**AC servo motor with holding brake and position encoder**

**Who needs it, and why**
- Machine builders order it from our catalogue for belt, screw and gearbox axes.
- The axis must hold when power fails and know its position when power returns.

**Performance**
- 50 N m continuous at standstill, 160 N m peak, 4,600 rpm top speed.
- Drive: 400 V mains, DC bus up to 750 V, at most 35 A continuous and 155 A peak.
- Holds at least 100 N m unpowered; releases on 24 V DC with at most 2 A.
- Absolute position over at least 3,000 turns. The drive reads 128 sine periods a turn and supplies 7 to 12 V.
- Cogging below 1 N m.
- Belt pull of 2,000 N at the middle of the shaft end; bearings last 20,000 h.

**Surroundings**
- 40 °C air, no fan or water; coolant spray, IP65.
- Mounted horizontally or shaft down; 5 g transport shocks.

**Size and mass**
- At most 480 mm behind the flange face.
- Inside a 215 mm square about the shaft; connectors may rise to 190 mm from the axis on one side.
- At most 55 kg, with M8 lifting points.

**Must fit**
- Spigot and bolt circle of IEC 60072 flange FF215: 180 j6, with four 14 mm holes on a 215 mm circle.
- Plain shaft end 38 k6 x 80 mm, with M12 centre hole.
- Power plug with M58 x 2 nut; M23 signal plug.

**Service**
- The encoder can be changed without drawing the rotor.

**Volume and supply**
- 4,000 a year.
- We have a machine shop, sheet-metal work, winding, painting and assembly. Suppliers cover castings, forgings, extrusions, stampings, mouldings, rubber, gears and catalogue parts.

# The design

**What the brief fixes**

The hard cases are 50 N m without forced cooling, 160 N m through every joint, and 2,000 N on an overhung shaft. All stations below are measured rearward from the flange face.

**1. Direct drive, with a 96 mm bore**

A smaller motor behind a 3:1 gear would have to turn at 13,800 rpm, and would add play. I drive the shaft directly with permanent magnets, which need no rotor current and so add no rotor copper heat.

- Torque follows bore squared times length. A 96 mm bore and a 180 mm stack need an air-gap shear of 50 / (2π × 0.048² × 0.18) = 19 kPa continuous and 61 kPa at peak.
- An 80 mm bore at the same shear needs a 259 mm stack. The motor would then be 509 mm long, over the 480 limit.
- A larger bore inside the same 170 mm stator seat takes depth from the slots, and so copper.

**2. Winding and heat**

- There are 24 slots for eight poles. Twelve coils each span three slots, which is one pole. Each has 12 turns of nine 1 mm wires, or 7.07 mm² a turn, so 30.6 A is 4.3 A/mm².
- A 410 g coil has a mean turn of about 0.54 m. Four coils a phase give about 0.089 Ω hot, and 3 × 30.6² × 0.089 = 250 W of copper loss.
- The heads lie in two tiers so that the coils can cross. The lower heads are taped to part the phases.
- Slot liners and wedges are a laminate of PET film between aramid papers, class F, good for 155 °C. The model's plain PET must change to this laminate, as PET alone is good for only about 130 °C. I hold the slot wall to about 130 °C, so the drive must trip on the winding sensor there.

**3. Rotor without a key**

- Six packs of sheets each carry eight magnets, 4 mm thick. Each pack is turned 2.5° on from the last. Six steps make one 15° slot pitch, which works against cogging.
- At 4,600 rpm a 27 g magnet pulls 0.027 × 0.045 × 482² = 282 N, about 0.33 MPa on its glue. A glass bandage backs the glue, and leaves a 0.75 mm air gap.
- The packs are shrunk onto the shaft by 0.06 mm. A key would carry the torque too, but would unbalance the core. Steel balance rings stand at both ends.

**4. Keeping the stator still in a hot housing**

- A cast housing 351 mm long with 1° of draft would gain 6 mm a side. An extrusion has none, and its edge grooves give the air roughly a quarter more surface.
- The stack is shrunk in by 0.3 mm, 0.2 at the least. Aluminium outgrows steel by about 0.002 mm/K on 170 mm, so the least grip is gone near 120 °C.
- More shrinkage would load the wall further. Instead each sheet has a lug in a broached keyway. At peak torque the lugs carry 160 / 0.0855 = 1,870 N, about 11 MPa on their flanks.

**5. Brake inside, bearings at the ends**

- A brake behind the rear shield would need its own sealed case and a longer shaft to the encoder. I put a bought 120 N m spring-applied brake between the winding and the rear bearing. Its key carries 120 / 0.02 = 6 kN.
- The front bearing is a 6309, because the 38 mm shaft end steps up to a 45 mm seal track. The belt loads it with 2,000 × 404.5 / 338 = 2.4 kN.
- The rear bearing, a 6207, locates the shaft. Over the 338 mm span a 60 K rise makes about 0.23 mm of differential growth. This way it appears at the front, away from brake and encoder.
- A wave spring preloads the front bearing with 400 N. A 5 g shock on the 13 kg rotor is 640 N, more than the spring holds, so a plate retains the rear outer ring.

**6. An encoder that can be changed from behind**

The bought optical encoder sits on a 1:10 taper in a well with its own lid. Bolting its body rigidly to the shield would force any runout into its bearings. A flat spring arm holds it against turning and gives across the axis.

**7. Power plug across the motor**

- The leads need slack, because they are crimped in the open box and then clipped into the insert. Their bights rise up to 62 mm over the housing.
- An upright connector would add 48 mm of contacts and insert, 110 mm in all, where the limit leaves 94. So the barrel points sideways, on a hood over a sloping box. Its top is 70 mm over the housing.

**How the pieces are made at 4,000 a year**

- Housing: 6063-T6 extrusion, sawn, bored, broached, milled and tapped.
- Front and rear shields: A356 gravity die castings, drafted 1 to 2°, with fits turned afterwards.
- Encoder cover, power box and hood: A380 pressure die castings. Seats and threads are cut.
- Stator and rotor sheets: M400-50A, stamped in progressive dies and bonded.
- Shaft: C45, turned, milled and ground. Balance rings, brake spacer and coupling sleeve are turned.
- Bearing plate and torque arm: laser cut. Gaskets and labels: die cut.
- Slot liners: die cut and folded. Wedges: sawn from U strip.
- Bought: brake, encoder, bearings, seals, magnets, connectors, wire, tape and fasteners.

**Leads**

- Three 6 mm² phase leads rise through a sleeved window in the housing. Earth has its own screw on the housing.
- The brake plug reaches down through the same window. Sensor leads join the power connector.
- The encoder lead runs in a loop to the M23 socket.

**Order of assembly**

1. Bond the stator stack, insert liners, coils and wedges, and impregnate.
2. Heat the housing to 160 °C and lower the stator in against its shoulder, lugs in the keyway.
3. Shrink the front ring, six packs and rear ring onto the shaft. Glue and bandage the magnets, then balance.
4. Fit brake, spacer and rear shield with its bearing, then the lock nut.
5. Guide the rotor in from behind. Fit the front bearing, front shield and seal.
6. Fit power box, brake plug, earth, hood, insert and sleeve.
7. Fit and align the encoder, then the signal socket, lid and labels.

For service, take off the lid, unplug the encoder, and undo its centre screw and two post screws. Before the rear shield is drawn, the brake plug must be pulled.

**Check against the brief**

- 50 and 160 N m: estimated within 30.6 A and 137.7 A; to be tested.
- 4,600 rpm: back-EMF is estimated at 487 V, 689 V peak, against a 750 V bus. Little voltage is left for torque at top speed, and a bus merely rectified from 400 V mains, about 566 V, is too low for it; to be tested. Top speed therefore needs a drive that regulates its bus to 750 V: does the buyer's? Fewer turns are no cure, as 566 V allows only nine, which draw 30.6 × 12 / 9 = 40.8 A, over the 35 allowed.
- Natural cooling at 40 °C: to be tested. The margin to the trip at 130 °C is the one I trust least, so the winding's rise from 250 W and the iron loss must be worked out before release.
- Holding torque: met by rating, 120 N m. Release: met, 35 / 24 = 1.5 A.
- Position: met, 4,096 turns and 128 periods, 7 to 12 V.
- Cogging: to be tested.
- Belt pull: met. Bending at the shaft shoulder is about 15 MPa, or 45 if the notch trebles it, against a fatigue limit near 250 for C45.
- Bearing life: with a 53 kN rating, (53 / 2.4)³ million turns is about 39,000 h at top speed. The rear one, with about 1 kN on a 27 kN rating, lasts longer. Grease life isn't shown, and must be worked out for the bearings' heat and speed.
- IP65: to be tested. Every joint has an O-ring, gasket or lip seal.
- Mounting position and 5 g: with the shaft down the spring outweighs the rotor, and in a shock the plate holds it; transport is to be tested.
- Size: met, 430 mm behind the flange, 192 mm square, 166 mm from axis to connector top.
- Mass: met. I put it at 46 kg; adding up the pieces (housing 8.6, stator sheets 13.8, coils 4.9, rotor 13, brake 5.2, the rest about 5) gives nearer 50, still under 55.
- Lifting points: met, two M8. They stand diagonally, and the line between them crosses the axis at 155 mm, ahead of the centre of mass, so the motor hangs tilted. It could swing onto hands as it leaves the bench, so the front hole must move back along its channel until the line passes over the centre of mass, to be found by weighing.
- Flange, shaft end and plugs: met, with a 180 j6 spigot, four 14 mm holes on 215 mm, 38 k6 x 80 mm with M12, M58 x 2 and M23.
- Encoder change: the rotor stays in. The taper's slope, 0.05 a side, is below steel's friction, so it sticks, and the model has no thread to jack it off. The encoder's shaft must get one; freeing the taper is then to be tested.
- Volume: the processes suit 4,000 a year.

The model that follows still has the old lifting hole and slot insulation, and no jacking thread in the encoder; all three hold up its release, as do the winding's heat and the grease life until they are worked out. The buyer's answer about the bus holds up only the promise of 4,600 rpm.

design.py (build123d, millimetres) builds the pieces and their assembly, and ends with product, the parts list, where each made piece names the folder of its shop programs. Its other words: bodies: what moves as one, the first standing still; joins: how the copies of a body hold; joints: a tree, each at 0 in the pose drawn; cables: drawn only; order: each copy with the way it comes from, and how far; show: about six seconds of the product at work; stands: false if it is held, hung or bolted down; mounted: what a wall, door or bench holds; part_of: the larger machine; carries: the load of its use; yearly: how many are made in a year; spec: the ratings, loads, sizes and flows of such a product; drives: what moves each axis; tolerances: datums, sizes and fits that matter, by piece. Part 1 of 2:

FILE: design.py
"""Permanent-magnet synchronous servo motor: 192 flange, 50 N m, with holding brake and multiturn encoder."""

import math

from build123d import *


# Stations (_AT) are measured along the shaft from the flange face. Round pieces are drawn about
# their own z, with y up and x away from the labelled side.

# Flange: IEC 60072 FF215, spigot 180 j6, four holes of 14 on a 215 circle
FLANGE = 192
FLANGE_T = 17.5
FLANGE_CORNER = 20
BOLT_CIRCLE = 215
BOLT_HOLE = 14
SPIGOT_D = 180
SPIGOT_H = 4
SPOT_FACE_D = 24
COLLAR_D = 212
AXIS_HEIGHT = FLANGE / 2
CAST_DRAFT = 2  # gravity die castings, inside
SKIN_DRAFT = 1  # gravity die castings, outside
LEAD_IN = 0.5

# Housing
HOUSING_AT = 19
HOUSING_L = 351
CHANNEL = 64  # from the axis to the faces of a corner channel
CHANNEL_R = 12
GROOVES = ((37.25, 4.5, 3), (49, 6, 7), (58, 6, 7))  # middle, width, depth
RIB_R = 1
EXTRUDED_BORE = 168
REGISTER_D = 174  # both shields centre in it
REGISTER_L = 10
REGISTER_PLAY = 0.08  # H7 / f7
SHIELD_SCREW_R = 97.5
SHIELD_SCREW_ANGLES = (35, 145, 215, 325)
SHIELD_TAP_DEPTH = 18
SPRING_PIN_D = 3  # ISO 8752: one clocks each shield
SPRING_PIN_L = 12
SPRING_PIN_WALL = 0.6
SPRING_PIN_CHAMFER = 0.6
SPRING_PIN_SLOT = 0.36
DOWEL_R = 91.5
DOWEL_ANGLE = 55
DOWEL_SEAT = 5
DOWEL_HOLE = 3.5
DOWEL_HOLE_DEPTH = 9
EYES = ((78, -83), (233, 83))  # M8 lifting holes in the upper channels: station, side
EYE_TAP_DEPTH = 15
EYE_SEAT = (21, 0.2)  # spot face for the collar of a DIN 580 eye bolt
WINDOW_D = 36  # the leads rise through it
GROOVE_HOLES = ((278, 1), (339, 1), (257, -1), (318, -1))  # blind, in the inner grooves of the labelled face: station, upper or lower
GROOVE_HOLE = (3, 5)  # diameter, depth

# Threads: pitch, tap drill, clearance hole
THREAD = {2.5: (0.45, 2.05, 2.9), 3: (0.5, 2.5, 3.4), 4: (0.7, 3.3, 4.5), 5: (0.8, 4.2, 5.5), 6: (1, 5, 6.6), 8: (1.25, 6.8, 9), 12: (1.75, 10.2, 13.5)}
CAP_HEAD = {4: (7, 3), 5: (8.5, 4), 6: (10, 5), 8: (13, 6)}  # ISO 4762: head, key
PAN_HEAD = {2.5: (5, 2.1), 3: (5.6, 2.4), 4: (8, 3.1)}  # ISO 7045: head, height

# O-ring grooves: cord, depth, width, land before it
SHIELD_GROOVE = (2, 1.6, 2.7, 3)
COVER_GROOVE = (1.5, 1.15, 2.1, 1.5)
SHIELD_RING_D = 170
COVER_RING_D = 97
SOCKET_RING = (16, 1.5)
INSERT_RING = (45, 1.5)

# Stator: 24 slots, 8 poles, 12 coils in two tiers
STACK_AT = 75
STACK_L = 180
SHEET_T = 0.5
SHEETS = round(STACK_L / SHEET_T)
STATOR_SEAT = 170
STATOR_SHRINK = 0.3  # the housing goes on at 160 C; 0.2 at the least, which is still tight at 120 C
KEYWAY = (6, 86.5)  # along the housing's bore, shallower than its registers: width, radius of its floor
KEYWAY_ANGLE = 300  # behind a tooth, where the wall is thick
STACK_LUG_PLAY = 0.25  # each sheet's lug lies in the keyway, and holds the stack when a hot housing lets go
STACK_LUG_CORNER = 0.3
NOTCH = (3, 83)  # the joining jig clocks the stack by it: width, radius of its floor
STATOR_BORE = 96
SLOTS = 24
TOOTH_W = 6.5
SLOT_MOUTH = 2.6
SLOT_TOP = 49.6
SLOT_BOTTOM = 74.5
SLOT_PLAY = 0.08  # round liner and wedge; the resin fills it
LINER_T = 0.25
LINER_TOP = 49.7
LINER_CUFF = 3
WEDGE_T = 0.5  # a U that closes the slot inside the liner
WEDGE_BEND_R = 0.5
WEDGE_END = 54.5  # its legs lap the liner by 4.8
HEAD_BORE = 55.5  # the heads are pressed outward to this radius
HEAD_TAPE = 0.4  # round each lower head: it parts the phases, and the winding from the housing
COIL_SPAN = 3  # slots
LOWER_TIER = (75.5, 82.5, 4, 24)  # winding head: inner and outer radius, from and to beyond the stack
UPPER_TIER = (HEAD_BORE, 74.7, 24.5, 33)
SENSOR = (4, 12, 2.5)
SENSOR_ANGLE = 72
SENSOR_R = 79.5

# Rotor: six packs of sheets, each with a ring of magnets and turned a little against the last
POLES = 8
CORE_D = 86
CORE_BORE = 50
CORE_SHRINK = 0.06  # it carries the torque: no key, so the core is balanced in itself
CORE_HOLE = (32, 41.5, 13.5, 2)  # lightening hole under each pole: base, apex, half width, corner
MAGNET_T = 4
MAGNET_L = 29.6  # +-0.05: it drops in between the ribs of the next packs, where a pack is up to half a sheet short
MAGNET_ARC = 38
MAGNET_RINGS = 6
MAGNET_SKEW = 2.5
MAGNET_RIB = (1, 0.05)  # between the poles, to locate the magnets: height, play at each flank
GLUE_GAP = 0.03
BANDAGE_T = 0.25
BALANCE_D = 80  # steel, so that the rings stay tight on the hot shaft
BALANCE_T = 10
FRONT_RING_BORE = 52  # it passes the core's seat with play
BALANCE_HOLES = (16, 34, 6)  # tapped, for locked grub screws as weights, 250 g mm a ring: count, radius, thread
BRAKE_KEY = (12, 8, 32, 5, 3.3)  # DIN 6885: width, height, length, depth in shaft and hub
KEY_GRIP = 0.04  # P9

# Bearings and seal
FRONT_BEARING = (45, 100, 25)  # 6309
FRONT_BEARING_AT = 14
REAR_BEARING = (35, 72, 17)  # 6207
REAR_BEARING_AT = 356
BEARING_GRIP = 0.01  # k5 on the shaft
BEARING_SLIDE = 0.02  # H7 in the shields
WAVE_SPRING = (99, 86, 1, 3.5)  # outside, inside, strip, working height; 5.4 free
SEAL = (45, 62, 7)  # DIN 3760, its open side toward the water and oil outside
SEAL_AT = 1.5
SEAL_TRACK = 44.95  # h11; the front bearing passes over it, and its face is the shoulder for the hub
LOCK_NUT = (35, 1.5, 52, 8)  # KM 7 size, self-locking: a socket turns it along the axis
PLATE = (92, 64, 4)  # holds the rear outer ring: outside, bore, thickness
PLATE_SCREW_R = 41
PLATE_TAP_DEPTH = 11
SPACER_D = 45

# Brake
BRAKE_AT = 351  # its mounting face
BRAKE_D = 160
BRAKE_L = 55
BRAKE_FLANGE = 6
BRAKE_DISC = 8
BRAKE_ARMATURE = 8
BRAKE_GAP = 0.2  # each side of the disc, released
BRAKE_BORE = 40
BRAKE_HUB = (58, 38)
BRAKE_SCREWS = 6
BRAKE_SCREW_R = 72.5
BRAKE_SCREW_SINK = 7
BRAKE_TAP_DEPTH = 14
BRAKE_PLUG = (5, 8, 20)  # it reaches up through the window into the power box
BRAKE_PLUG_AT = (8, 4, 79)  # from the middle of the window, and its foot over the axis
BRAKE_SOCKET = (1.2, 6)  # wall, depth
HUB_END = BRAKE_AT - BRAKE_FLANGE
HUB_AT = HUB_END - BRAKE_HUB[1]

# Shaft: IEC 60072 end 38 k6 x 80, centre hole DIN 332 M12
SHAFT_D = 38.01  # middle of k6
SHAFT_OUT = 80
SHAFT_CHAMFER = 1
SHAFT_COLLAR_D = 56
SHAFT_NECK_D = 46
SHAFT_END = 384
CENTRE_TAP_DEPTH = 28
CENTRES = (16, 10.5)  # 60 degree centres at the drive end and the rear
THREAD_RELIEF = (32.7, 371, 374)  # diameter, from, to
TAPER = (9.25, 10, 10)  # encoder seat: mouth, length, 1 in; bored to a plug gauge, which stands within 0.1 along the axis
TAPER_DRILL = (8, 11)
ENCODER_TAP_DEPTH = 24

# Front shield
RECESS_D = 166
FRONT_WEB = 9.5
FRONT_HUB_D = 114
FRONT_RIM_D = 161
FRONT_RIBS = (8, 6, 25)  # count, width, top
SEAL_LIP_D = 54
SCREW_SINK = 9  # the front screws lie under the flange face
POCKET_R = 3

# Rear shield, from the end of the housing
REAR_AT = HOUSING_AT + HOUSING_L
REAR_D = 191
REAR_T = 8
EAR_D = 14
EAR_H = 9.5
WELL_D = 109
WELL_H = 53
WELL_BORE = 98  # as cast, at the mouth
COVER_SEAT = (100, 7)  # diameter, depth
WELL_RIB_D = 9
COVER_SCREW_R = 55.5
COVER_TAP_DEPTH = 9.5
REAR_HUB_D = 95
REAR_RIM_D = 154
REAR_RIB_W = 6
BRAKE_BOSS_D = 14
BRAKE_PILOT = 3
SHOULDER_BORE = 64
PLATE_GAP = 0.15  # the outer ring, up to 0.12 under its width, always stands proud of the hub

# Encoder cover
COVER_D = 107.5
COVER_H = 7
COVER_WALL = 2.5
COVER_LUG_H = 4
COVER_LIP = 5.5
COVER_PLAY = 0.05  # H8 / f7
PRY_NOTCH = (8, 2, 1.5)  # under the rim: width, depth, height
PRY_ANGLES = (270, 360)

# Signal connector: M23 x 1 flange socket, holes 19.8 square
SIGNAL_AT = 402.5
SIGNAL_ANGLE = 64
SIGNAL_PAD_R = 62.5
PAD_STOCK = 1.1
SIGNAL_FLANGE = (26, 3)
SIGNAL_PITCH = 19.8
SIGNAL_HOLE = 14
SIGNAL_TAP_DEPTH = 6.5
SIGNAL_NECK = (25, 24)  # diameter, height
SIGNAL_H = 40
SHELL_SEAT = 18

# Encoder and its torque arm
ENCODER_AT = 390
ENCODER_D = 42
ENCODER_L = 24
ENCODER_BOARD = 1.6
ENCODER_SCREW_R = 14
ENCODER_HEAD_AT = 402
PLUG = (7, 12, 3.2)
PLUG_ANGLE = 180
ENCODER_SCREW_DEPTH = 7.5
ARM_T = 0.5  # 2300 N m a radian about the axis (1800 Hz), 100 N a mm across it and 11 along it
ARM_D = 92
ARM_HUB_D = 38
ARM_SPOKE_W = 10
ARM_BORE = 14
ARM_LINK_W = 1.2
ARM_INNER_LINK = (23, 22)  # from the axis, half length
ARM_OUTER_LINK = (37, 25)
ARM_SLIT = 1.4
ARM_PAD_W = 14
ARM_CORNER = 0.5
ARM_SCREW_R = 41
ARM_SLOT = 9
ARM_POST_W = 10
ARM_POST_FACED = (47.5, 1)  # out to this radius, stock
ARM_TAP_DEPTH = 9

# Power connector: a box with a sloping top, and a hood with an M58 x 2 barrel
BOX_AT = 279
BOX = 70
BOX_HIGH = 65.5  # over the housing, on the labelled side
BOX_SLOPE = 35
BOX_WALL = 3
BOX_DRAFT = 1
BOX_SCREWS = (21, 26)
BOX_PAD_D = 8.5
BOX_TAP_DEPTH = 9.5
EARTH_SCREW = (0, -26)
EARTH_TURN = 125
EARTH_PALM = 1.7
SPRING_WASHER_OD = 9.2
SPRING_WASHER_S = 1.2
SPRING_WASHER_B = 1.8
LEAD_SLEEVE = (30.4, 28, 14)  # lines the window: outside, bore, length
GASKET_W = 3.5
GASKET_T = 1.5
GASKET_GAP = 1.15
HOOD_TOP = 70
HOOD_FLANGE = 5
HOOD_WALL = 2.5
HOOD_DRAFT = 0.7
HOOD_SCREWS = (31.5, 17)  # across, along the slope
HOOD_BOSS = (26.5, 14)  # inner face, length
HOOD_PAD_W = 5.4  # the hood is screwed down on four pads, which set the gasket's squeeze
HOOD_TAP_DEPTH = 8.5
BARREL_D = 56
BARREL_END = 64
SLEEVE_D = 58
SLEEVE_L = 14
SLEEVE_THREAD = (50, 1)  # DIN 13-5, into the barrel, with thread lock: the insert's O-ring passes inside its crests
SLEEVE_SEAT_L = 12
SLEEVE_RELIEF = (47.7, 2.5)  # diameter, width
SLEEVE_PEGS = (22.8, 4, 2)  # two notches for a peg spanner: radius, width, depth
BARREL_THREAD_L = 10
BARREL_RELIEF = (50.4, 3)  # diameter, width
INSERT_SEAT = 48  # its O-ring seals here, behind the thread
SLEEVE_BORES = (44, 50)
SLEEVE_STEP = 3
SLEEVE_CHAMFER = 1.3
BARREL_Z = HOOD_TOP - SLEEVE_D / 2
THROAT = (44, 18, 44)  # D-shaped seat of the insert: diameter, flat under the axis, shoulder
POWER_PINS = ((8.5, -7), (-8.5, 9), (-8.5, -7), (8.5, 9))  # U, V, W, earth
SIGNAL_PINS = ((-17, 1), (-2.2, 1), (17, 1), (2.2, 1))  # brake and sensor
CRIMP_AT = 30
INSERT_RING_AT = 47
INSERT_FACE = 56
SHROUD = (40.5, 77.5)  # round the pins: bore, end
SHROUD_KEY = (4, 2.5)  # it clocks the plug before any pin is met: width, height
PIN_ENDS = (73, 71, 69)  # earth makes first, then the phases, then brake and sensor

# Labels, left blank
LABEL_H = 30
LABEL_T = 0.2
LABEL_R = 2
LABEL_DROP = 1
RATING_LABEL = (28.5, 73)  # station, length
WARNING_LABEL = (103, 45)

UP = (Align.CENTER, Align.CENTER, Align.MIN)
DOWN = (Align.CENTER, Align.CENTER, Align.MAX)


def tan(degrees):
    return math.tan(math.radians(degrees))


def polar(radius, degrees):
    return radius * math.cos(math.radians(degrees)), radius * math.sin(math.radians(degrees))


def corners(x, y):
    return [(x, y), (-x, y), (-x, -y), (x, -y)]


def half_section(*points):
    """A face through (radius, z) points, to revolve about z."""
    with BuildSketch(Plane.XZ) as section:
        Polygon(*points, align=None)
    return section.sketch


def drilled(d, depth):
    """A blind hole with its drill point, from z = 0 downward."""
    with BuildPart() as hole:
        revolve(half_section((0, 0), (0, -depth - d / 2 * tan(20)), (d / 2, -depth), (d / 2, 0)), Axis.Z)
    return hole.part


def drill_depth(size, depth):
    return depth + 2.5 * THREAD[size][0]


def tapped(size, depth):
    """A blind tapped hole, from z = 0 downward: the thread, and the tap drill beyond it."""
    with BuildPart() as hole:
        Cylinder(size / 2, depth, align=DOWN)
        add(drilled(THREAD[size][1], drill_depth(size, depth)))
    return hole.part


def spigot_with_groove(radius, root, way, groove, length):
    """(radius, z) points along a spigot with an O-ring groove, from its root to its chamfered end."""
    _, depth, width, land = groove
    run = [(0, 0), (0, land), (depth, land), (depth, land + width), (0, land + width), (0, length - LEAD_IN), (LEAD_IN, length)]
    return [(radius - inward, root + way * along) for inward, along in run]


SHIELD_SCREWS = [polar(SHIELD_SCREW_R, a) for a in SHIELD_SCREW_ANGLES]
DOWEL = polar(DOWEL_R, DOWEL_ANGLE)
SPIGOT_R = (REGISTER_D - REGISTER_PLAY) / 2
SPIGOT_L = REGISTER_L - 1
GROOVE_FLOOR = FLANGE / 2 - GROOVES[0][2]
GROOVE_SPOTS = [(-GROOVE_FLOOR, side * GROOVES[0][0], at - HOUSING_AT) for at, side in GROOVE_HOLES]


# ---------------------------------------------------------------- housing and shields


def housing_section():
    """The extruded profile: four flat faces with ribbed edges, and four corner channels."""
    with BuildSketch() as section:
        Rectangle(FLANGE, FLANGE)
        with GridLocations(FLANGE, FLANGE, 2, 2):
            RectangleRounded(FLANGE - 2 * CHANNEL, FLANGE - 2 * CHANNEL, CHANNEL_R, mode=Mode.SUBTRACT)
        for middle, width, depth in GROOVES:
            with PolarLocations(FLANGE / 2, 4), Locations((0, middle), (0, -middle)):
                SlotOverall(2 * depth, width, mode=Mode.SUBTRACT)
        fillet([v for v in section.vertices() if max(abs(v.X), abs(v.Y)) > FLANGE / 2 - 0.01], RIB_R * 0.7)
        Circle(EXTRUDED_BORE / 2, mode=Mode.SUBTRACT)
    return section.sketch


def make_housing():
    seat_from, seat_to = STACK_AT - HOUSING_AT, STACK_AT + STACK_L - HOUSING_AT
    register, seat = REGISTER_D / 2, STATOR_SEAT / 2
    with BuildPart() as housing:
        extrude(housing_section(), HOUSING_L)
        revolve(half_section((0, 0), (register + LEAD_IN, 0), (register, 3 * LEAD_IN), (register, REGISTER_L), (0, REGISTER_L)), Axis.Z, mode=Mode.SUBTRACT)
        revolve(half_section((0, seat_from), (seat, seat_from), (seat, seat_to), (register, seat_to + 6), (register, HOUSING_L - 3 * LEAD_IN),
                             (register + LEAD_IN, HOUSING_L), (0, HOUSING_L)), Axis.Z, mode=Mode.SUBTRACT)
        with BuildSketch(), PolarLocations(KEYWAY[1], 1, KEYWAY_ANGLE):
            Rectangle(KEYWAY[0], KEYWAY[0], align=(Align.MAX, Align.CENTER))
        extrude(amount=HOUSING_L, mode=Mode.SUBTRACT)
        for z, flip in ((0, 180), (HOUSING_L, 0)):
            with Locations(*[Location((*at, z), (flip, 0, 0)) for at in SHIELD_SCREWS]):
                add(tapped(8, SHIELD_TAP_DEPTH), mode=Mode.SUBTRACT)
            with Locations(Location((*DOWEL, z), (flip, 0, 0))):
                add(drilled(DOWEL_HOLE, DOWEL_HOLE_DEPTH), mode=Mode.SUBTRACT)
        with Locations(*[Location((side, CHANNEL, at - HOUSING_AT), (-90, 0, 0)) for at, side in EYES]):
            add(tapped(8, EYE_TAP_DEPTH), mode=Mode.SUBTRACT)
            with Locations((0, 0, -EYE_SEAT[1])):
                Cylinder(EYE_SEAT[0] / 2, CHANNEL_R, align=UP, mode=Mode.SUBTRACT)
        with Locations(Plane((0, FLANGE / 2, BOX_AT - HOUSING_AT), x_dir=(0, 0, 1), z_dir=(0, 1, 0))):
            Cylinder(WINDOW_D / 2, FLANGE / 8, align=DOWN, mode=Mode.SUBTRACT)
            with Locations(*corners(*BOX_SCREWS)):
                add(tapped(4, BOX_TAP_DEPTH), mode=Mode.SUBTRACT)
            with Locations(EARTH_SCREW):
                add(tapped(5, BOX_TAP_DEPTH - 1), mode=Mode.SUBTRACT)
        with Locations(*[Location(at, (0, -90, 0)) for at in GROOVE_SPOTS]):
            with Locations((0, 0, 1)):
                add(drilled(GROOVE_HOLE[0], GROOVE_HOLE[1] + 1), mode=Mode.SUBTRACT)
    return housing.part


def flange_outline():
    with BuildSketch(Plane.XY.offset(FLANGE_T)) as outline:
        Rectangle(FLANGE, FLANGE)
        chamfer(outline.vertices(), FLANGE_CORNER)
        fillet(outline.vertices(), POCKET_R)
    return outline.sketch


def front_pocket():
    """The room behind the front shield's web, between hub and rim, with its ribs left standing."""
    count, width, top = FRONT_RIBS
    end = FRONT_BEARING_AT + FRONT_BEARING[2] + 2
    lean = (end - FRONT_WEB) * tan(CAST_DRAFT)
    with BuildPart() as pocket:
        with BuildSketch(Plane.XZ) as section:
            Polygon((FRONT_HUB_D / 2 + lean, FRONT_WEB), (FRONT_RIM_D / 2 - lean, FRONT_WEB), (FRONT_RIM_D / 2, end), (FRONT_HUB_D / 2, end), align=None)
            fillet(section.vertices().group_by(Axis.Y)[0], POCKET_R)
        revolve(axis=Axis.Z)
        with BuildSketch(Plane.XY.offset(top)):
            with PolarLocations((FRONT_HUB_D + FRONT_RIM_D) / 4, count):
                Rectangle((FRONT_RIM_D - FRONT_HUB_D) / 2 + width, width)
        extrude(amount=-top, taper=-CAST_DRAFT, mode=Mode.SUBTRACT)
    return pocket.part


def front_recess():
    """The hollow inside the centring spigot."""
    with BuildPart() as recess:
        with BuildSketch(Plane.XZ) as section:
            Polygon((0, SEAL_AT), (0, -2 * SPIGOT_H), (RECESS_D / 2 + 2, -2 * SPIGOT_H), (RECESS_D / 2 - 1, SEAL_AT), align=None)
            fillet(section.vertices().group_by(Axis.Y)[-1].sort_by(Axis.X)[-1], POCKET_R)
        revolve(axis=Axis.Z)
    return recess.part


def make_front_shield():
    seat = (FRONT_BEARING[1] + BEARING_SLIDE) / 2
    hub_end = FRONT_BEARING_AT + FRONT_BEARING[2]
    spring_seat = FRONT_BEARING_AT - WAVE_SPRING[3]
    seal_r, seal_end = SEAL[1] / 2, SEAL_AT + SEAL[2]
    between = (FRONT_HUB_D + FRONT_RIM_D) / 4
    with BuildPart() as shield:
        extrude(flange_outline(), -FLANGE_T, taper=SKIN_DRAFT)
        with BuildSketch(Plane.XY.offset(FLANGE_T)):
            Circle(COLLAR_D / 2)
            Rectangle(FLANGE, FLANGE, mode=Mode.INTERSECT)
        extrude(amount=HOUSING_AT - FLANGE_T)
        revolve(half_section((0, 0), (0, -SPIGOT_H), (SPIGOT_D / 2 - LEAD_IN, -SPIGOT_H), (SPIGOT_D / 2, LEAD_IN - SPIGOT_H), (SPIGOT_D / 2, 0)), Axis.Z)
        revolve(half_section((0, HOUSING_AT), *spigot_with_groove(SPIGOT_R, HOUSING_AT, 1, SHIELD_GROOVE, SPIGOT_L),
                             (between, HOUSING_AT + SPIGOT_L), (between, hub_end), (0, hub_end)), Axis.Z)
        add(front_pocket(), mode=Mode.SUBTRACT)
        add(front_recess(), mode=Mode.SUBTRACT)
        revolve(half_section((0, SEAL_AT), (seal_r + LEAD_IN, SEAL_AT), (seal_r, SEAL_AT + 2 * LEAD_IN), (seal_r, seal_end), (SEAL_LIP_D / 2, seal_end), (SEAL_LIP_D / 2, spring_seat),
                             (seat, spring_seat), (seat, hub_end - 1), (seat + 1, hub_end), (0, hub_end)), Axis.Z, mode=Mode.SUBTRACT)
        with Locations((0, 0, FLANGE_T)), PolarLocations(BOLT_CIRCLE / 2, 4, 45):
            Cylinder(SPOT_FACE_D / 2, HOUSING_AT, align=UP, mode=Mode.SUBTRACT)
            Cylinder(BOLT_HOLE / 2, FLANGE_T, align=DOWN, mode=Mode.SUBTRACT)
        with Locations(*SHIELD_SCREWS):
            Cylinder(THREAD[8][2] / 2, HOUSING_AT, align=UP, mode=Mode.SUBTRACT)
            Cylinder(CAP_HEAD[8][0] / 2 + 0.5, SCREW_SINK, align=UP, mode=Mode.SUBTRACT)
        with Locations((*DOWEL, HOUSING_AT)):
            add(drilled(SPRING_PIN_D, DOWEL_SEAT), mode=Mode.SUBTRACT)
    return shield.part


BRAKE_SEAT = BRAKE_AT - REAR_AT
BRAKE_BOLTS = [polar(BRAKE_SCREW_R, 360 / BRAKE_SCREWS * k) for k in range(BRAKE_SCREWS)]
PLATE_BOLTS = [polar(PLATE_SCREW_R, 45 + 90 * k) for k in range(4)]
COVER_BOLTS = [polar(COVER_SCREW_R, 45 + 90 * k) for k in range(4)]
ARM_BOLTS = [(ARM_SCREW_R, 0), (-ARM_SCREW_R, 0)]
ARM_POST_H = ENCODER_AT - ARM_T - REAR_AT
REAR_HUB_END = REAR_BEARING_AT - REAR_AT + PLATE_GAP
SIGNAL_PAD = Plane((*polar(SIGNAL_PAD_R, SIGNAL_ANGLE), SIGNAL_AT - REAR_AT), x_dir=(0, 0, 1), z_dir=(*polar(1, SIGNAL_ANGLE), 0))


def rear_pocket(stock=0):
    """The room in front of the rear shield's disc, with the brake's bosses and their ribs left standing."""
    end = BRAKE_SEAT - BRAKE_PILOT - 3
    lean = -end * tan(CAST_DRAFT)
    with BuildPart() as pocket:
        with BuildSketch(Plane.XZ) as section:
            Polygon((REAR_HUB_D / 2, end), (REAR_RIM_D / 2, end), (REAR_RIM_D / 2 - lean, 0), (REAR_HUB_D / 2 + lean, 0), align=None)
            fillet(section.vertices().group_by(Axis.Y)[-1], POCKET_R)
        revolve(axis=Axis.Z)
        with BuildSketch(Plane.XY.offset(REAR_HUB_END / 2)):
            with PolarLocations((REAR_HUB_D + REAR_RIM_D) / 4, BRAKE_SCREWS):
                Rectangle((REAR_RIM_D - REAR_HUB_D) / 2 + REAR_RIB_W, REAR_RIB_W)
        extrude(amount=-REAR_HUB_END, taper=-CAST_DRAFT, mode=Mode.SUBTRACT)
        with Locations(*[(*at, BRAKE_SEAT - stock) for at in BRAKE_BOLTS]):
            Cone(BRAKE_BOSS_D / 2 - stock * tan(CAST_DRAFT), BRAKE_BOSS_D / 2 + lean, stock - end, align=UP, mode=Mode.SUBTRACT)
    return pocket.part


def rear_outside(stock=0):
    """Disc, screw ears, encoder well, its four ribs and the connector's pad, as they leave the die."""
    lean, top = tan(SKIN_DRAFT), WELL_H + stock
    pad_from = WELL_D / 2 - 4
    with BuildPart() as outside:
        with BuildSketch(Plane.XZ) as section:
            Polygon((0, 0), (REAR_D / 2, 0), (REAR_D / 2 - REAR_T * tan(CAST_DRAFT), REAR_T), (0, REAR_T), align=None)
            fillet(section.vertices().group_by(Axis.Y)[-1].sort_by(Axis.X)[-1], RIB_R)
        revolve(axis=Axis.Z)
        with BuildSketch(Plane.XZ):
            with Locations((WELL_D / 2 - 1, REAR_T)):
                Rectangle(POCKET_R + 0.8, POCKET_R - 1, align=(Align.MIN, Align.MIN))
            with Locations((WELL_D / 2 + POCKET_R - 0.2, REAR_T + POCKET_R)):
                Circle(POCKET_R, mode=Mode.SUBTRACT)
        revolve(axis=Axis.Z)  # the well's root radius
        with Locations(*SHIELD_SCREWS):
            Cone(EAR_D / 2 + EAR_H * tan(CAST_DRAFT), EAR_D / 2 - stock * tan(CAST_DRAFT), EAR_H + stock, align=UP)
        with BuildSketch(Plane.XY.offset(top)) as ribbed:
            Circle(WELL_D / 2 - (top - REAR_T) * lean)
            with Locations(*COVER_BOLTS):
                Circle(WELL_RIB_D / 2 - stock * lean)
            fillet([v for v in ribbed.sketch_local.vertices() if abs(math.hypot(v.X, v.Y) - WELL_D / 2) < 1.5 and min(abs(v.X), abs(v.Y)) > 1], POCKET_R)
        extrude(amount=REAR_T - top, taper=-SKIN_DRAFT)
        pad_end = SIGNAL_AT - REAR_AT + SIGNAL_FLANGE[0] / 2
        with BuildSketch(Plane.XY.offset(pad_end)):
            with PolarLocations(pad_from - 2, 1, SIGNAL_ANGLE):
                Rectangle(SIGNAL_PAD_R - pad_from + 2 + PAD_STOCK, SIGNAL_FLANGE[0], align=(Align.MIN, Align.CENTER))
                Rectangle(WELL_RIB_D - 1, SIGNAL_FLANGE[0] / 2 + WELL_RIB_D / 2, align=(Align.MIN, Align.MAX))  # it runs into the nearest rib
        extrude(amount=REAR_T / 2 - pad_end, taper=-SKIN_DRAFT)
    return outside.part


def well_hollow():
    """The encoder's room, with two posts left on its wall for the torque arm."""
    with BuildPart() as hollow:
        with BuildSketch(Plane.XZ) as section:
            Polygon((0, REAR_T), (WELL_BORE / 2 - (WELL_H - REAR_T) * tan(SKIN_DRAFT), REAR_T), (WELL_BORE / 2 + 3 * tan(SKIN_DRAFT), WELL_H + 3), (0, WELL_H + 3), align=None)
            fillet(section.vertices().group_by(Axis.Y)[0].sort_by(Axis.X)[-1], RIB_R)
        revolve(axis=Axis.Z)
        with BuildSketch(Plane.XY.offset(ARM_POST_H + ARM_POST_FACED[1])):
            with GridLocations(2 * ARM_SCREW_R + 10, 0, 2, 1):
                SlotCenterToCenter(10, ARM_POST_W)
        extrude(amount=-ARM_POST_H, taper=-CAST_DRAFT, mode=Mode.SUBTRACT)
    return hollow.part


def make_rear_shield():
    seat = (REAR_BEARING[1] + BEARING_SLIDE) / 2
    shoulder = REAR_BEARING_AT + REAR_BEARING[2] - REAR_AT
    rim_end, pilot = BRAKE_SEAT - BRAKE_PILOT, (BRAKE_D + 0.1) / 2
    between = (REAR_HUB_D + REAR_RIM_D) / 4
    mouth, mouth_end = COVER_SEAT[0] / 2, WELL_H - COVER_SEAT[1]
    with BuildPart() as shield:
        add(rear_outside())
        revolve(half_section((0, 0), *spigot_with_groove(SPIGOT_R, 0, -1, SHIELD_GROOVE, SPIGOT_L), (SPIGOT_R - LEAD_IN, rim_end + 1), (SPIGOT_R - LEAD_IN - 1, rim_end),
                             (pilot + LEAD_IN, rim_end), (pilot, rim_end + LEAD_IN), (pilot, BRAKE_SEAT), (between, BRAKE_SEAT), (between, REAR_HUB_END), (0, REAR_HUB_END)), Axis.Z)
        add(rear_pocket(), mode=Mode.SUBTRACT)
        add(well_hollow(), mode=Mode.SUBTRACT)
        revolve(half_section((0, REAR_HUB_END), (seat + LEAD_IN, REAR_HUB_END), (seat, REAR_HUB_END + LEAD_IN), (seat, shoulder), (SHOULDER_BORE / 2, shoulder),
                             (SHOULDER_BORE / 2, mouth_end), (mouth, mouth_end), (mouth, WELL_H - 2 * LEAD_IN), (mouth + 0.3, WELL_H), (0, WELL_H)), Axis.Z, mode=Mode.SUBTRACT)
        with Locations(*SHIELD_SCREWS):
            Cylinder(THREAD[8][2] / 2, EAR_H, align=UP, mode=Mode.SUBTRACT)
        with Locations(Location((*DOWEL, 0), (180, 0, 0))):
            add(drilled(SPRING_PIN_D, DOWEL_SEAT), mode=Mode.SUBTRACT)
        with Locations(*[Location((*at, BRAKE_SEAT), (180, 0, 0)) for at in BRAKE_BOLTS]):
            add(tapped(6, BRAKE_TAP_DEPTH), mode=Mode.SUBTRACT)
        with Locations(*[Location((*at, REAR_HUB_END), (180, 0, 0)) for at in PLATE_BOLTS]):
            add(tapped(4, PLATE_TAP_DEPTH), mode=Mode.SUBTRACT)
        with Locations((0, 0, ARM_POST_H)):
            Cylinder(*ARM_POST_FACED, align=UP, mode=Mode.SUBTRACT)
            with Locations(*ARM_BOLTS):
                add(tapped(4, ARM_TAP_DEPTH), mode=Mode.SUBTRACT)
        with Locations(*[(*at, WELL_H) for at in COVER_BOLTS]):
            add(tapped(4, COVER_TAP_DEPTH), mode=Mode.SUBTRACT)
        with Locations(SIGNAL_PAD):
            with Locations((-SIGNAL_FLANGE[0] / 2 - 0.5, 0)):
                Box(2 * SIGNAL_FLANGE[0], 2 * SIGNAL_FLANGE[0], 2, align=(Align.MIN, Align.CENTER, Align.MIN), mode=Mode.SUBTRACT)
            Cylinder(SIGNAL_HOLE / 2, SIGNAL_PAD_R - WELL_BORE / 2 + 3, align=DOWN, mode=Mode.SUBTRACT)
            with GridLocations(SIGNAL_PITCH, SIGNAL_PITCH, 2, 2):
                add(tapped(2.5, SIGNAL_TAP_DEPTH), mode=Mode.SUBTRACT)
    return shield.part


def cover_outside():
    """The dished lid with its four lugs; the screw heads lie in scallops of the rim."""
    with BuildPart() as outside:
        Cone(COVER_D / 2, COVER_D / 2 - COVER_H * tan(3), COVER_H, align=UP)
        fillet(outside.edges().sort_by(Axis.Z)[-1], 2)
        with Locations(*COVER_BOLTS):
            Cone(WELL_RIB_D / 2, WELL_RIB_D / 2 - COVER_LUG_H * tan(3), COVER_LUG_H, align=UP)
        with Locations(*[(*at, COVER_LUG_H) for at in COVER_BOLTS]):
            Cone(WELL_RIB_D / 2 + 0.1, WELL_RIB_D / 2 + 0.4, COVER_H - COVER_LUG_H + 1, align=UP, mode=Mode.SUBTRACT)
    return outside.part


def cover_hollow():
    inside = COVER_SEAT[0] / 2 - COVER_GROOVE[1] - 2
    with BuildPart() as hollow:
        with Locations((0, 0, -COVER_LIP - 1)):
            Cone(inside, inside - 0.7, COVER_LIP + 1 + COVER_H - COVER_WALL, align=UP)
        fillet(hollow.edges().sort_by(Axis.Z)[-1], 1.5)
    return hollow.part


def pry_notches():
    """A screwdriver lifts the lid off its O-ring here."""
    width, depth, height = PRY_NOTCH
    with BuildPart() as notches:
        with BuildSketch(Plane.XY.offset(height)):
            for angle in PRY_ANGLES:
                with PolarLocations(COVER_D / 2, 1, angle):
                    RectangleRounded(2 * depth, width, 1)
        extrude(amount=-2 * height, taper=-3)
    return notches.part


def make_encoder_cover():
    with BuildPart() as cover:
        add(cover_outside())
        add(pry_notches(), mode=Mode.SUBTRACT)
        revolve(half_section((0, 0), *spigot_with_groove((COVER_SEAT[0] - COVER_PLAY) / 2, 0, -1, COVER_GROOVE, COVER_LIP), (0, -COVER_LIP)), Axis.Z)
        add(cover_hollow(), mode=Mode.SUBTRACT)
        with Locations(*COVER_BOLTS):
            Cylinder(THREAD[4][2] / 2, COVER_H, align=UP, mode=Mode.SUBTRACT)
    return cover.part


# ---------------------------------------------------------------- power connector (z up from the housing)

BOX_TOP = Plane((0, 0, BOX_HIGH - BOX / 2 * tan(BOX_SLOPE)), x_dir=(1, 0, 0), z_dir=(0, *polar(1, 90 - BOX_SLOPE)))
HOOD_SEAT = BOX_TOP.offset(GASKET_GAP)
BARREL = Plane((0, 0, BARREL_Z), x_dir=(-1, 0, 0), z_dir=(0, 1, 0))
BOX_FLOOR = GASKET_GAP + BOX_WALL
BOX_DIE = BOX_HIGH + 2.5  # the draft starts here


def box_hollow():
    """The room in the box, with a boss left on the side walls for each screw of the hood."""
    inside = BOX - 2 * BOX_WALL
    with BuildPart() as hollow:
        with BuildSketch(Plane.XY.offset(BOX_DIE)) as plan:
            Rectangle(inside, inside)
            for x, along in corners(*HOOD_SCREWS):
                with Locations((math.copysign(inside / 2, x), HOOD_SEAT.from_local_coords((x, along, -HOOD_TAP_DEPTH / 2)).Y)):
                    Rectangle(inside - 2 * HOOD_BOSS[0], HOOD_BOSS[1], mode=Mode.SUBTRACT)
            fillet(plan.vertices(), 1.5)
        extrude(amount=BOX_FLOOR - BOX_DIE, taper=BOX_DRAFT)
    return hollow.part


def box_window():
    with BuildPart() as window:
        with Locations((0, 0, BOX_FLOOR)):
            Cone(WINDOW_D / 2 - 2.8, WINDOW_D / 2 - 2.3, BOX_WALL + 4, align=DOWN)
    return window.part


def box_floor_holes():
    with BuildSketch() as holes:
        with Locations(*corners(*BOX_SCREWS)):
            Circle(THREAD[4][2] / 2)
        with Locations(EARTH_SCREW):
            Circle(THREAD[5][2] / 2)
    return holes.sketch


def box_casting(stock=0):
    with BuildPart() as box:
        with BuildSketch(Plane.XY.offset(BOX_DIE)):
            RectangleRounded(BOX, BOX, 2)
        extrude(amount=GASKET_GAP - BOX_DIE, taper=HOOD_DRAFT)
        split(bisect_by=HOOD_SEAT.offset(stock), keep=Keep.BOTTOM)
        add(box_hollow(), mode=Mode.SUBTRACT)
        with Locations(*corners(*BOX_SCREWS), EARTH_SCREW):
            Cylinder(BOX_PAD_D / 2, GASKET_GAP, align=UP)  # pads set the gasket's squeeze, and earth the box
        with Locations((0, 0, GASKET_GAP)):
            Cone(WINDOW_D / 2 - 0.6, WINDOW_D / 2 - 0.25, 4, align=DOWN)  # pilot in the housing's window
        add(box_window(), mode=Mode.SUBTRACT)
        extrude(box_floor_holes(), BOX_FLOOR, mode=Mode.SUBTRACT)
    return box.part


def hood_pads(play=0):
    with BuildSketch() as pads:
        with Locations(*[(math.copysign(BOX / 2, x), y) for x, y in corners(*HOOD_SCREWS)]):
            SlotCenterToCenter(BOX - 2 * HOOD_SCREWS[0], HOOD_PAD_W + 2 * play)
    return pads.sketch


def make_power_box():
    with BuildPart() as box:
        add(box_casting())
        with BuildSketch(BOX_TOP):
            Rectangle(2 * BOX, 2 * BOX)
            add(hood_pads(), mode=Mode.SUBTRACT)
        extrude(amount=2 * GASKET_GAP, mode=Mode.SUBTRACT)
        with Locations(HOOD_SEAT), Locations(*corners(*HOOD_SCREWS)):
            add(tapped(3, HOOD_TAP_DEPTH), mode=Mode.SUBTRACT)
    return box.part


def hood_section(y, inset=0):
    """Across the hood at y: square shoulders on the labelled side, which round off into the barrel."""
    share = (y + BOX / 2) / BOX
    half = BARREL_D / 2 + (BOX / 2 - y) * tan(HOOD_DRAFT) - inset
    with BuildSketch(BARREL.offset(y)) as section:
        with Locations((0, half)):
            Rectangle(2 * half, half + BARREL_Z, align=(Align.CENTER, Align.MAX))
        fillet(section.vertices().group_by(Axis.Y)[-1], max(1, min(share * BARREL_D / 2 + 1 - inset, half - 0.3)))
    return section.sketch


def hood_hollow():
    """The room under the hood, which a slide forms from below."""
    near, far = -BOX / 2 + 4.5, BOX / 2 - 6
    with BuildPart() as hollow:
        loft([hood_section(near - 2, HOOD_WALL), hood_section(far + 2, HOOD_WALL)], ruled=True)
        with BuildSketch(Plane.XY.offset(HOOD_TOP)):
            with Locations((0, (near + far - 1) / 2)):
                RectangleRounded(BARREL_D - 2 * HOOD_WALL - 3.4, far - near - 1, 2)
        extrude(amount=-HOOD_TOP, taper=-1.3, mode=Mode.INTERSECT)
    return hollow.part


def throat_section(y, less=0):
    diameter, flat, _ = THROAT
    with BuildSketch(BARREL.offset(y)) as section:
        Circle(diameter / 2 - less)
        with Locations((0, less - flat)):
            Rectangle(diameter, diameter, align=(Align.CENTER, Align.MAX), mode=Mode.SUBTRACT)
    return section.sketch


def hood_throat():
    with BuildPart() as throat:
        loft([throat_section(BOX / 2 - 12, 0.8), throat_section(THROAT[2])], ruled=True)
    return throat.part


def hood_outside():
    with BuildPart() as hood:
        loft([hood_section(-BOX / 2), hood_section(BOX / 2)], ruled=True)
        with Locations(BARREL.offset(BOX / 2)):
            Cone(BARREL_D / 2, BARREL_D / 2 - (BARREL_END - BOX / 2) * tan(HOOD_DRAFT), BARREL_END - BOX / 2, align=UP)
        with BuildSketch(HOOD_SEAT):
            Rectangle(BOX, 2 * BOX)
        with BuildSketch(Plane.YZ) as side:
            Polygon((-BOX / 2, 0), (BOX / 2, 0), (BOX / 2, BARREL_Z + BARREL_D / 2), (-BOX / 2, BARREL_Z + BARREL_D / 2 + BOX * tan(HOOD_DRAFT)), align=None)
        plate = extrude(hood.pending_faces[0], HOOD_FLANGE, taper=3, mode=Mode.PRIVATE)
        add(plate & extrude(side.sketch, BOX, both=True, mode=Mode.PRIVATE))
        split(bisect_by=HOOD_SEAT, keep=Keep.TOP)
    return hood.part


def barrel_bore():
    """(radius, y) from the barrel's mouth inward: thread, relief, lead-in and seat of the insert."""
    thread, relief, seat = SLEEVE_THREAD[0] / 2, BARREL_RELIEF[0] / 2, INSERT_SEAT / 2
    thread_end = BARREL_END - BARREL_THREAD_L
    relief_end = thread_end - BARREL_RELIEF[1]
    return [(thread + 0.2, BARREL_END), (thread, BARREL_END - 0.2), (thread, thread_end), (relief, thread_end), (relief, relief_end),
            (seat + 0.3, relief_end), (seat, relief_end - 2 * LEAD_IN), (seat, THROAT[2])]


def make_power_hood():
    with BuildPart() as hood:
        add(hood_outside())
        add(hood_hollow(), mode=Mode.SUBTRACT)
        add(hood_throat(), mode=Mode.SUBTRACT)
        with BuildSketch(Plane.XY.offset(BARREL_Z)):
            Polygon((0, BARREL_END), *barrel_bore(), (0, THROAT[2]), align=None)
        revolve(axis=Axis(BARREL.origin, BARREL.z_dir), mode=Mode.SUBTRACT)
        with Locations(HOOD_SEAT), Locations(*corners(*HOOD_SCREWS)):
            Cylinder(THREAD[3][2] / 2, HOOD_FLANGE, align=UP, mode=Mode.SUBTRACT)
    return hood.part


def make_coupling_sleeve():
    """The plug's nut runs on it: M58 x 2. Screwed into the barrel against its shoulder, it shuts the insert in."""
    outer, thread, (rear, front) = SLEEVE_D / 2, SLEEVE_THREAD[0] / 2, (d / 2 for d in SLEEVE_BORES)
    relief, relief_w = SLEEVE_RELIEF[0] / 2, SLEEVE_RELIEF[1]
    peg_r, peg_w, peg_depth = SLEEVE_PEGS
    with BuildPart() as sleeve:
        revolve(half_section((rear + LEAD_IN, -SLEEVE_SEAT_L), (thread - 1, -SLEEVE_SEAT_L), (thread, 1 - SLEEVE_SEAT_L), (thread, -relief_w), (relief, -relief_w), (relief, 0),
                             (outer - SLEEVE_CHAMFER, 0), (outer, SLEEVE_CHAMFER),
                             (outer, SLEEVE_L - SLEEVE_CHAMFER), (outer - SLEEVE_CHAMFER, SLEEVE_L), (front + LEAD_IN, SLEEVE_L), (front, SLEEVE_L - LEAD_IN),
                             (front, SLEEVE_STEP), (rear, SLEEVE_STEP), (rear, LEAD_IN - SLEEVE_SEAT_L)), Axis.Z)
        with BuildSketch(Plane.XY.offset(SLEEVE_STEP)):
            SlotCenterToCenter(2 * peg_r, peg_w)
        extrude(amount=-peg_depth, mode=Mode.SUBTRACT)
    return sleeve.part


def make_power_connector_insert():
    """Its flat clocks it in the hood, and the key in its shroud clocks the plug. The contacts are crimped first, and clip in from behind."""
    collar_end = BARREL_END - SLEEVE_SEAT_L - 0.2
    (bore, end), (earth, phase, signal) = SHROUD, PIN_ENDS
    with BuildPart() as insert:
        extrude(throat_section(THROAT[2], 0.4), -6)
        with Locations(BARREL.offset(THROAT[2])):
            Cylinder(INSERT_SEAT / 2 - 0.05, collar_end - THROAT[2], align=UP)
            Cylinder(SLEEVE_BORES[0] / 2 - 0.1, end - THROAT[2], align=UP)
        with BuildSketch(BARREL.offset(INSERT_RING_AT)):
            Circle(INSERT_SEAT / 2)
            Circle(INSERT_SEAT / 2 - COVER_GROOVE[1], mode=Mode.SUBTRACT)
        extrude(amount=COVER_GROOVE[2] / 2, both=True, mode=Mode.SUBTRACT)
        with BuildSketch(BARREL.offset(INSERT_FACE)):
            Circle(bore / 2)
            with Locations((0, bore / 2)):
                Rectangle(SHROUD_KEY[0], 2 * SHROUD_KEY[1], mode=Mode.SUBTRACT)
        extrude(amount=end - INSERT_FACE, mode=Mode.SUBTRACT)
        for pins, crimp, pin, tip in ((POWER_PINS[3:], 8, 6, earth), (POWER_PINS[:3], 8, 6, phase), (SIGNAL_PINS, 3, 1.6, signal)):
            with Locations(BARREL.offset(CRIMP_AT)), Locations(*pins):
                Cylinder(crimp / 2, THROAT[2] - CRIMP_AT, align=UP)
                Cylinder(pin / 2, tip - CRIMP_AT, align=UP)
    return insert.part


def box_gasket_outline():
    """A narrow frame, which four screws can squeeze, with an eye round each of their pads."""
    with BuildSketch() as outline:
        RectangleRounded(BOX - 2, BOX - 2, 2)
        RectangleRounded(BOX - 2 - 2 * GASKET_W, BOX - 2 - 2 * GASKET_W, 1, mode=Mode.SUBTRACT)
        with Locations(*corners(*BOX_SCREWS)):
            Circle(BOX_PAD_D / 2 + 2.25)
            Circle(BOX_PAD_D / 2 + 0.25, mode=Mode.SUBTRACT)
    return outline.sketch


def make_box_gasket():
    with BuildPart() as gasket:
        extrude(box_gasket_outline(), GASKET_T)
    return gasket.part


def hood_gasket_outline():
    length = (BOX - 1.4) / math.cos(math.radians(BOX_SLOPE))
    with BuildSketch() as outline:
        RectangleRounded(BOX - 1, length, 2)
        RectangleRounded(2 * HOOD_BOSS[0] - 1, length - 9, 2, mode=Mode.SUBTRACT)
        add(hood_pads(0.2), mode=Mode.SUBTRACT)
    return outline.sketch


def make_hood_gasket():
    with BuildPart() as gasket:
        extrude(hood_gasket_outline(), GASKET_T)
    return gasket.part


def make_lead_sleeve():
    outside, bore, length = LEAD_SLEEVE
    with BuildPart() as sleeve:
        Cylinder(outside / 2, length, align=DOWN)
        Cylinder(bore / 2, length, align=DOWN, mode=Mode.SUBTRACT)
    return sleeve.part


def make_spring_washer():
    with BuildPart() as washer:
        Cylinder(SPRING_WASHER_OD / 2, SPRING_WASHER_S, align=(Align.CENTER, Align.CENTER, Align.MIN))
        Cylinder(SPRING_WASHER_OD / 2 - SPRING_WASHER_B, 3 * SPRING_WASHER_S, mode=Mode.SUBTRACT)
        with Locations(Location((SPRING_WASHER_OD / 2, 0, SPRING_WASHER_S / 2), (30, 0, 0))):  # the slanting split
            Box(SPRING_WASHER_OD / 2, 0.12 * SPRING_WASHER_B + 0.1, 4 * SPRING_WASHER_S, mode=Mode.SUBTRACT)
    return washer.part


def make_earth_lug():
    hole, palm, palm_t, end, tube, barrel = 5.3, 9.5, EARTH_PALM, 18.25, 5.5, 8  # DIN 46235, 6 mm2, M5
    with BuildPart() as lug:
        with BuildSketch():
            Circle(palm / 2)
            with Locations((palm / 4, 0)):
                Rectangle(palm / 2 + 0.2, palm)
            Circle(hole / 2, mode=Mode.SUBTRACT)
        extrude(amount=palm_t)
        with BuildSketch(Plane.YZ.offset(palm / 2)), Locations((0, palm_t / 2)):
            RectangleRounded(palm, palm_t, 0.2 * palm_t)
        with BuildSketch(Plane.YZ.offset(end - barrel)), Locations((0, tube / 2)):
            RectangleRounded(tube, tube, tube / 2 - 0.02)
        loft()
        with BuildSketch(Plane.YZ.offset(end - barrel)), Locations((0, tube / 2)):
            Circle(tube / 2)
        extrude(amount=barrel)
    return lug.part


# ---------------------------------------------------------------- stator


# The teeth have parallel sides, so the slots widen outward, to a round bottom.
SLOT_LEAN = 180 / SLOTS
SLOT_CENTRE = (SLOT_BOTTOM + TOOTH_W / 2) / (1 + math.sin(math.radians(SLOT_LEAN)))
SLOT_R = SLOT_BOTTOM - SLOT_CENTRE
NOTCH_ANGLE = 270 - SLOT_LEAN  # behind a tooth
STACK_LUG_W, STACK_LUG_TIP, STACK_LUG_ANGLE = KEYWAY[0] - 2 * STACK_LUG_PLAY, KEYWAY[1] - STACK_LUG_PLAY, KEYWAY_ANGLE - SLOT_LEAN


def slot_half_width(radius, inset=0):
    return radius * tan(SLOT_LEAN) - (TOOTH_W / 2 + inset) / math.cos(math.radians(SLOT_LEAN))


def slot_body(top, inset=0):
    """The slot along x from the radius top outward, drawn in by inset."""
    back, side = polar(SLOT_R - inset, 90 + SLOT_LEAN)
    ends = [(SLOT_CENTRE + back, side), (SLOT_CENTRE + back, -side)]
    with BuildSketch() as body:
        with BuildLine():
            Polyline(ends[0], (top, slot_half_width(top, inset)), (top, -slot_half_width(top, inset)), ends[1])
            ThreePointArc(ends[1], (SLOT_BOTTOM - inset, 0), ends[0])
        make_face()
    return body.sketch


def slot_outline():
    with BuildSketch() as slot:
        add(slot_body(SLOT_TOP - SLOT_PLAY, -SLOT_PLAY))
        with Locations((STATOR_BORE / 2, 0)):
            Rectangle(2 * (SLOT_TOP - STATOR_BORE / 2), SLOT_MOUTH)
    return slot.sketch

def make_stator_sheet():
    with BuildPart() as sheet:
        with BuildSketch():
            Circle((STATOR_SEAT + STATOR_SHRINK) / 2)
            with PolarLocations(STACK_LUG_TIP, 1, STACK_LUG_ANGLE):
                RectangleRounded(STACK_LUG_W, STACK_LUG_W, STACK_LUG_CORNER, align=(Align.MAX, Align.CENTER))
            Circle(STATOR_BORE / 2, mode=Mode.SUBTRACT)
            with PolarLocations(0, SLOTS):
                add(slot_outline(), mode=Mode.SUBTRACT)
            with PolarLocations(NOTCH[1], 1, NOTCH_ANGLE):
                Rectangle(NOTCH[0], NOTCH[0], align=(Align.MIN, Align.CENTER), mode=Mode.SUBTRACT)
        extrude(amount=SHEET_T)
    return sheet.part


def make_slot_liner():
    with BuildPart() as liner:
        with BuildSketch():
            add(slot_body(LINER_TOP))
            add(slot_body(SLOT_TOP, LINER_T), mode=Mode.SUBTRACT)
        extrude(amount=STACK_L + 2 * LINER_CUFF)
    return liner.part


def slot_lining(inset):
    """The slot with its top corners rounded: outside the wedge (inset 0), or inside it (inset WEDGE_T)."""
    with BuildSketch() as lining:
        add(slot_body(SLOT_TOP + inset, LINER_T + inset))
        fillet(lining.vertices().group_by(Axis.X)[0], WEDGE_BEND_R + WEDGE_T - inset)
    return lining.sketch


def slot_wedge_section():
    with BuildSketch() as section:
        add(slot_lining(0))
        add(slot_lining(WEDGE_T), mode=Mode.SUBTRACT)
        Rectangle(2 * WEDGE_END, STATOR_BORE, mode=Mode.INTERSECT)
    return section.sketch


def make_slot_wedge():
    with BuildPart() as wedge:
        extrude(slot_wedge_section(), STACK_L + 2 * LINER_CUFF)
    return wedge.part


COIL_ANGLE = 360 / SLOTS * COIL_SPAN
HEAD_EDGE_R = 1.4


def coil_side():
    with BuildSketch() as side:
        add(slot_lining(WEDGE_T))
        add(slot_body(WEDGE_END + SLOT_PLAY, LINER_T))
    return side.sketch


def coil_head(tier):
    inner, outer, _, _ = tier
    reach = COIL_ANGLE / 2 + 5.2
    with BuildSketch() as head:
        Circle(outer)
        Polygon((0, 0), polar(2 * outer, -reach), polar(2 * outer, reach), align=None, mode=Mode.INTERSECT)
        Circle(HEAD_BORE, mode=Mode.SUBTRACT)
        if inner > HEAD_BORE:  # the lower tier bends outward, round the sides of the upper
            with BuildSketch(mode=Mode.SUBTRACT):
                Circle(inner)
                Polygon((0, 0), polar(2 * outer, reach - COIL_ANGLE), polar(2 * outer, COIL_ANGLE - reach), align=None, mode=Mode.INTERSECT)
        fillet(head.vertices(), 1.5)
    return head.sketch


def coil(tier):
    """12 turns of 9 strands, about the middle of the stack: two sides in their slots and two heads."""
    _, _, start, end = tier
    with BuildPart() as wound:
        with BuildSketch(Plane.XY.offset(STACK_L / 2 + start)):
            add(coil_head(tier))
        extrude(amount=end - start)
        fillet(wound.faces().sort_by(Axis.Z)[-1].edges(), HEAD_EDGE_R)
        with BuildSketch():
            with PolarLocations(0, 2, -COIL_ANGLE / 2, 2 * COIL_ANGLE):
                add(coil_side())
        extrude(amount=STACK_L / 2 + start + 3)
        mirror(about=Plane.XY)
    return wound.part


def make_head_tape():
    """Wound round one head of a short coil."""
    _, _, start, end = LOWER_TIER
    with BuildPart() as tape:
        with BuildSketch(Plane.XY.offset(STACK_L / 2 + start - HEAD_TAPE)):
            add(coil_head(LOWER_TIER))
            offset(amount=HEAD_TAPE)
        extrude(amount=end - start + 2 * HEAD_TAPE)
        fillet(tape.faces().sort_by(Axis.Z)[-1].edges(), HEAD_EDGE_R + HEAD_TAPE)
        add(coil(LOWER_TIER), mode=Mode.SUBTRACT)
    return tape.part


def make_short_coil():
    return coil(LOWER_TIER)


def make_long_coil():
    return coil(UPPER_TIER)


def make_temperature_sensor():
    with BuildPart() as sensor:
        Box(*SENSOR, align=UP)
        fillet(sensor.edges().filter_by(Axis.Z), 1)
    return sensor.part


# ---------------------------------------------------------------- rotor

CORE_FROM, CORE_TO = STACK_AT - BALANCE_T, STACK_AT + STACK_L + BALANCE_T
BRAKE_KEY_AT = (HUB_AT + HUB_END) / 2
PACK_SHEETS = SHEETS // MAGNET_RINGS
# Each length of the shaft: diameter, station of its rear end
SHAFT_STEPS = [(SHAFT_D, 0), (SEAL_TRACK, FRONT_BEARING_AT - 2), (FRONT_BEARING[0] + BEARING_GRIP, FRONT_BEARING_AT + FRONT_BEARING[2]), (SHAFT_COLLAR_D, CORE_FROM),
               (FRONT_RING_BORE + CORE_SHRINK, STACK_AT - LEAD_IN), (CORE_BORE + CORE_SHRINK, CORE_TO + 2), (SHAFT_NECK_D, HUB_AT), (BRAKE_BORE, HUB_END - 1),
               (REAR_BEARING[0] + BEARING_GRIP, THREAD_RELIEF[1]), (THREAD_RELIEF[0], THREAD_RELIEF[2]), (LOCK_NUT[0], SHAFT_END)]


def shaft_profile():
    """(radius, z) along the outside; the larger step has a chamfer at every shoulder."""
    points = [(SHAFT_D / 2 - SHAFT_CHAMFER, -SHAFT_OUT), (SHAFT_D / 2, SHAFT_CHAMFER - SHAFT_OUT)]
    for (d, z), (following, _) in zip(SHAFT_STEPS, SHAFT_STEPS[1:]):
        a, b = d / 2, following / 2
        if z in THREAD_RELIEF:
            points += [(a, z), (b, z)]
        elif abs(b - a) < LEAD_IN:
            points += [(a, z), (b, z + LEAD_IN)]
        else:
            points += [(a, z), (b - LEAD_IN, z), (b, z + LEAD_IN)] if b > a else [(a, z - LEAD_IN), (a - LEAD_IN, z), (b, z)]
    return points + [(LOCK_NUT[0] / 2, SHAFT_END - SHAFT_CHAMFER), (LOCK_NUT[0] / 2 - SHAFT_CHAMFER, SHAFT_END)]


def make_shaft():
    mouth, length, ratio = TAPER
    with BuildPart() as shaft:
        revolve(half_section((0, -SHAFT_OUT), *shaft_profile(), (0, SHAFT_END)), Axis.Z)
        with Locations(Location((0, 0, -SHAFT_OUT), (180, 0, 0))):
            add(tapped(12, CENTRE_TAP_DEPTH), mode=Mode.SUBTRACT)
            Cone(0, CENTRES[0] / 2, CENTRES[0] / 2 / tan(30), align=DOWN, mode=Mode.SUBTRACT)
        with Locations((0, 0, SHAFT_END)):
            add(tapped(5, ENCODER_TAP_DEPTH), mode=Mode.SUBTRACT)
            add(drilled(*TAPER_DRILL), mode=Mode.SUBTRACT)
            Cone((mouth - length / ratio) / 2, mouth / 2, length, align=DOWN, mode=Mode.SUBTRACT)
            Cone(0, CENTRES[1] / 2, CENTRES[1] / 2 / tan(30), align=DOWN, mode=Mode.SUBTRACT)
        width, height, key_length, depth, _ = BRAKE_KEY
        with BuildSketch(Plane((0, BRAKE_BORE / 2 - depth, BRAKE_KEY_AT), x_dir=(0, 0, 1), z_dir=(0, 1, 0))):
            SlotOverall(key_length, width - KEY_GRIP)
        extrude(amount=height, mode=Mode.SUBTRACT)
    return shaft.part


def core_hole():
    base, apex, half, corner = CORE_HOLE
    with BuildSketch() as hole:
        Polygon((base, -half), (apex, 0), (base, half), align=None)
        fillet(hole.vertices(), corner)
    return hole.sketch


def core_outline():
    """The magnets' seats, with a rib between each two."""
    height, play = MAGNET_RIB
    half = (360 / POLES - MAGNET_ARC) / 2 - math.degrees(play / (CORE_D / 2))
    with BuildSketch() as outline:
        with PolarLocations(0, POLES):
            Polygon((0, 0), polar(CORE_D / 2 + height, -half), polar(CORE_D / 2 + height, half), align=None)
        Circle(CORE_D / 2)
    return outline.sketch


def make_rotor_sheet():
    with BuildPart() as sheet:
        with BuildSketch():
            add(core_outline())
            Circle(CORE_BORE / 2, mode=Mode.SUBTRACT)
            with PolarLocations(0, POLES, 180 / POLES):
                add(core_hole(), mode=Mode.SUBTRACT)
        extrude(amount=SHEET_T)
    return sheet.part


def make_magnet():
    inner = CORE_D / 2 + GLUE_GAP
    with BuildPart() as magnet:
        with BuildSketch():
            Circle(CORE_D / 2 + MAGNET_T)
            Circle(inner, mode=Mode.SUBTRACT)
            Polygon((0, 0), polar(CORE_D, -MAGNET_ARC / 2), polar(CORE_D, MAGNET_ARC / 2), align=None, mode=Mode.INTERSECT)
        extrude(amount=MAGNET_L)
    return magnet.part


def make_rotor_bandage():
    with BuildPart() as bandage:
        with BuildSketch():
            Circle(CORE_D / 2 + MAGNET_T + BANDAGE_T)
            Circle(CORE_D / 2 + MAGNET_T, mode=Mode.SUBTRACT)
        extrude(amount=STACK_L)
    return bandage.part


def balance_ring(bore):
    count, radius, thread = BALANCE_HOLES
    with BuildPart() as ring:
        with BuildSketch():
            Circle(BALANCE_D / 2)
            Circle(bore / 2, mode=Mode.SUBTRACT)
        extrude(amount=BALANCE_T)
        chamfer(ring.edges().filter_by(GeomType.CIRCLE), LEAD_IN)
        with PolarLocations(radius, count):
            Cylinder(thread / 2, BALANCE_T, align=UP, mode=Mode.SUBTRACT)
    return ring.part


def make_balance_ring():
    return balance_ring(CORE_BORE)


def make_front_balance_ring():
    return balance_ring(FRONT_RING_BORE)


def make_brake_spacer():
    with BuildPart() as spacer:
        with BuildSketch():
            Circle(SPACER_D / 2)
            Circle(REAR_BEARING[0] / 2 + 0.05, mode=Mode.SUBTRACT)
        extrude(amount=REAR_BEARING_AT - HUB_END)
        chamfer(spacer.edges().filter_by(GeomType.CIRCLE), LEAD_IN)
    return spacer.part


def make_brake_key():
    width, height, length, _, _ = BRAKE_KEY
    with BuildPart() as key:
        with BuildSketch():
            SlotOverall(length, width)
        extrude(amount=height)
        chamfer(key.faces().sort_by(Axis.Z)[0].edges() + key.faces().sort_by(Axis.Z)[-1].edges(), LEAD_IN)
    return key.part
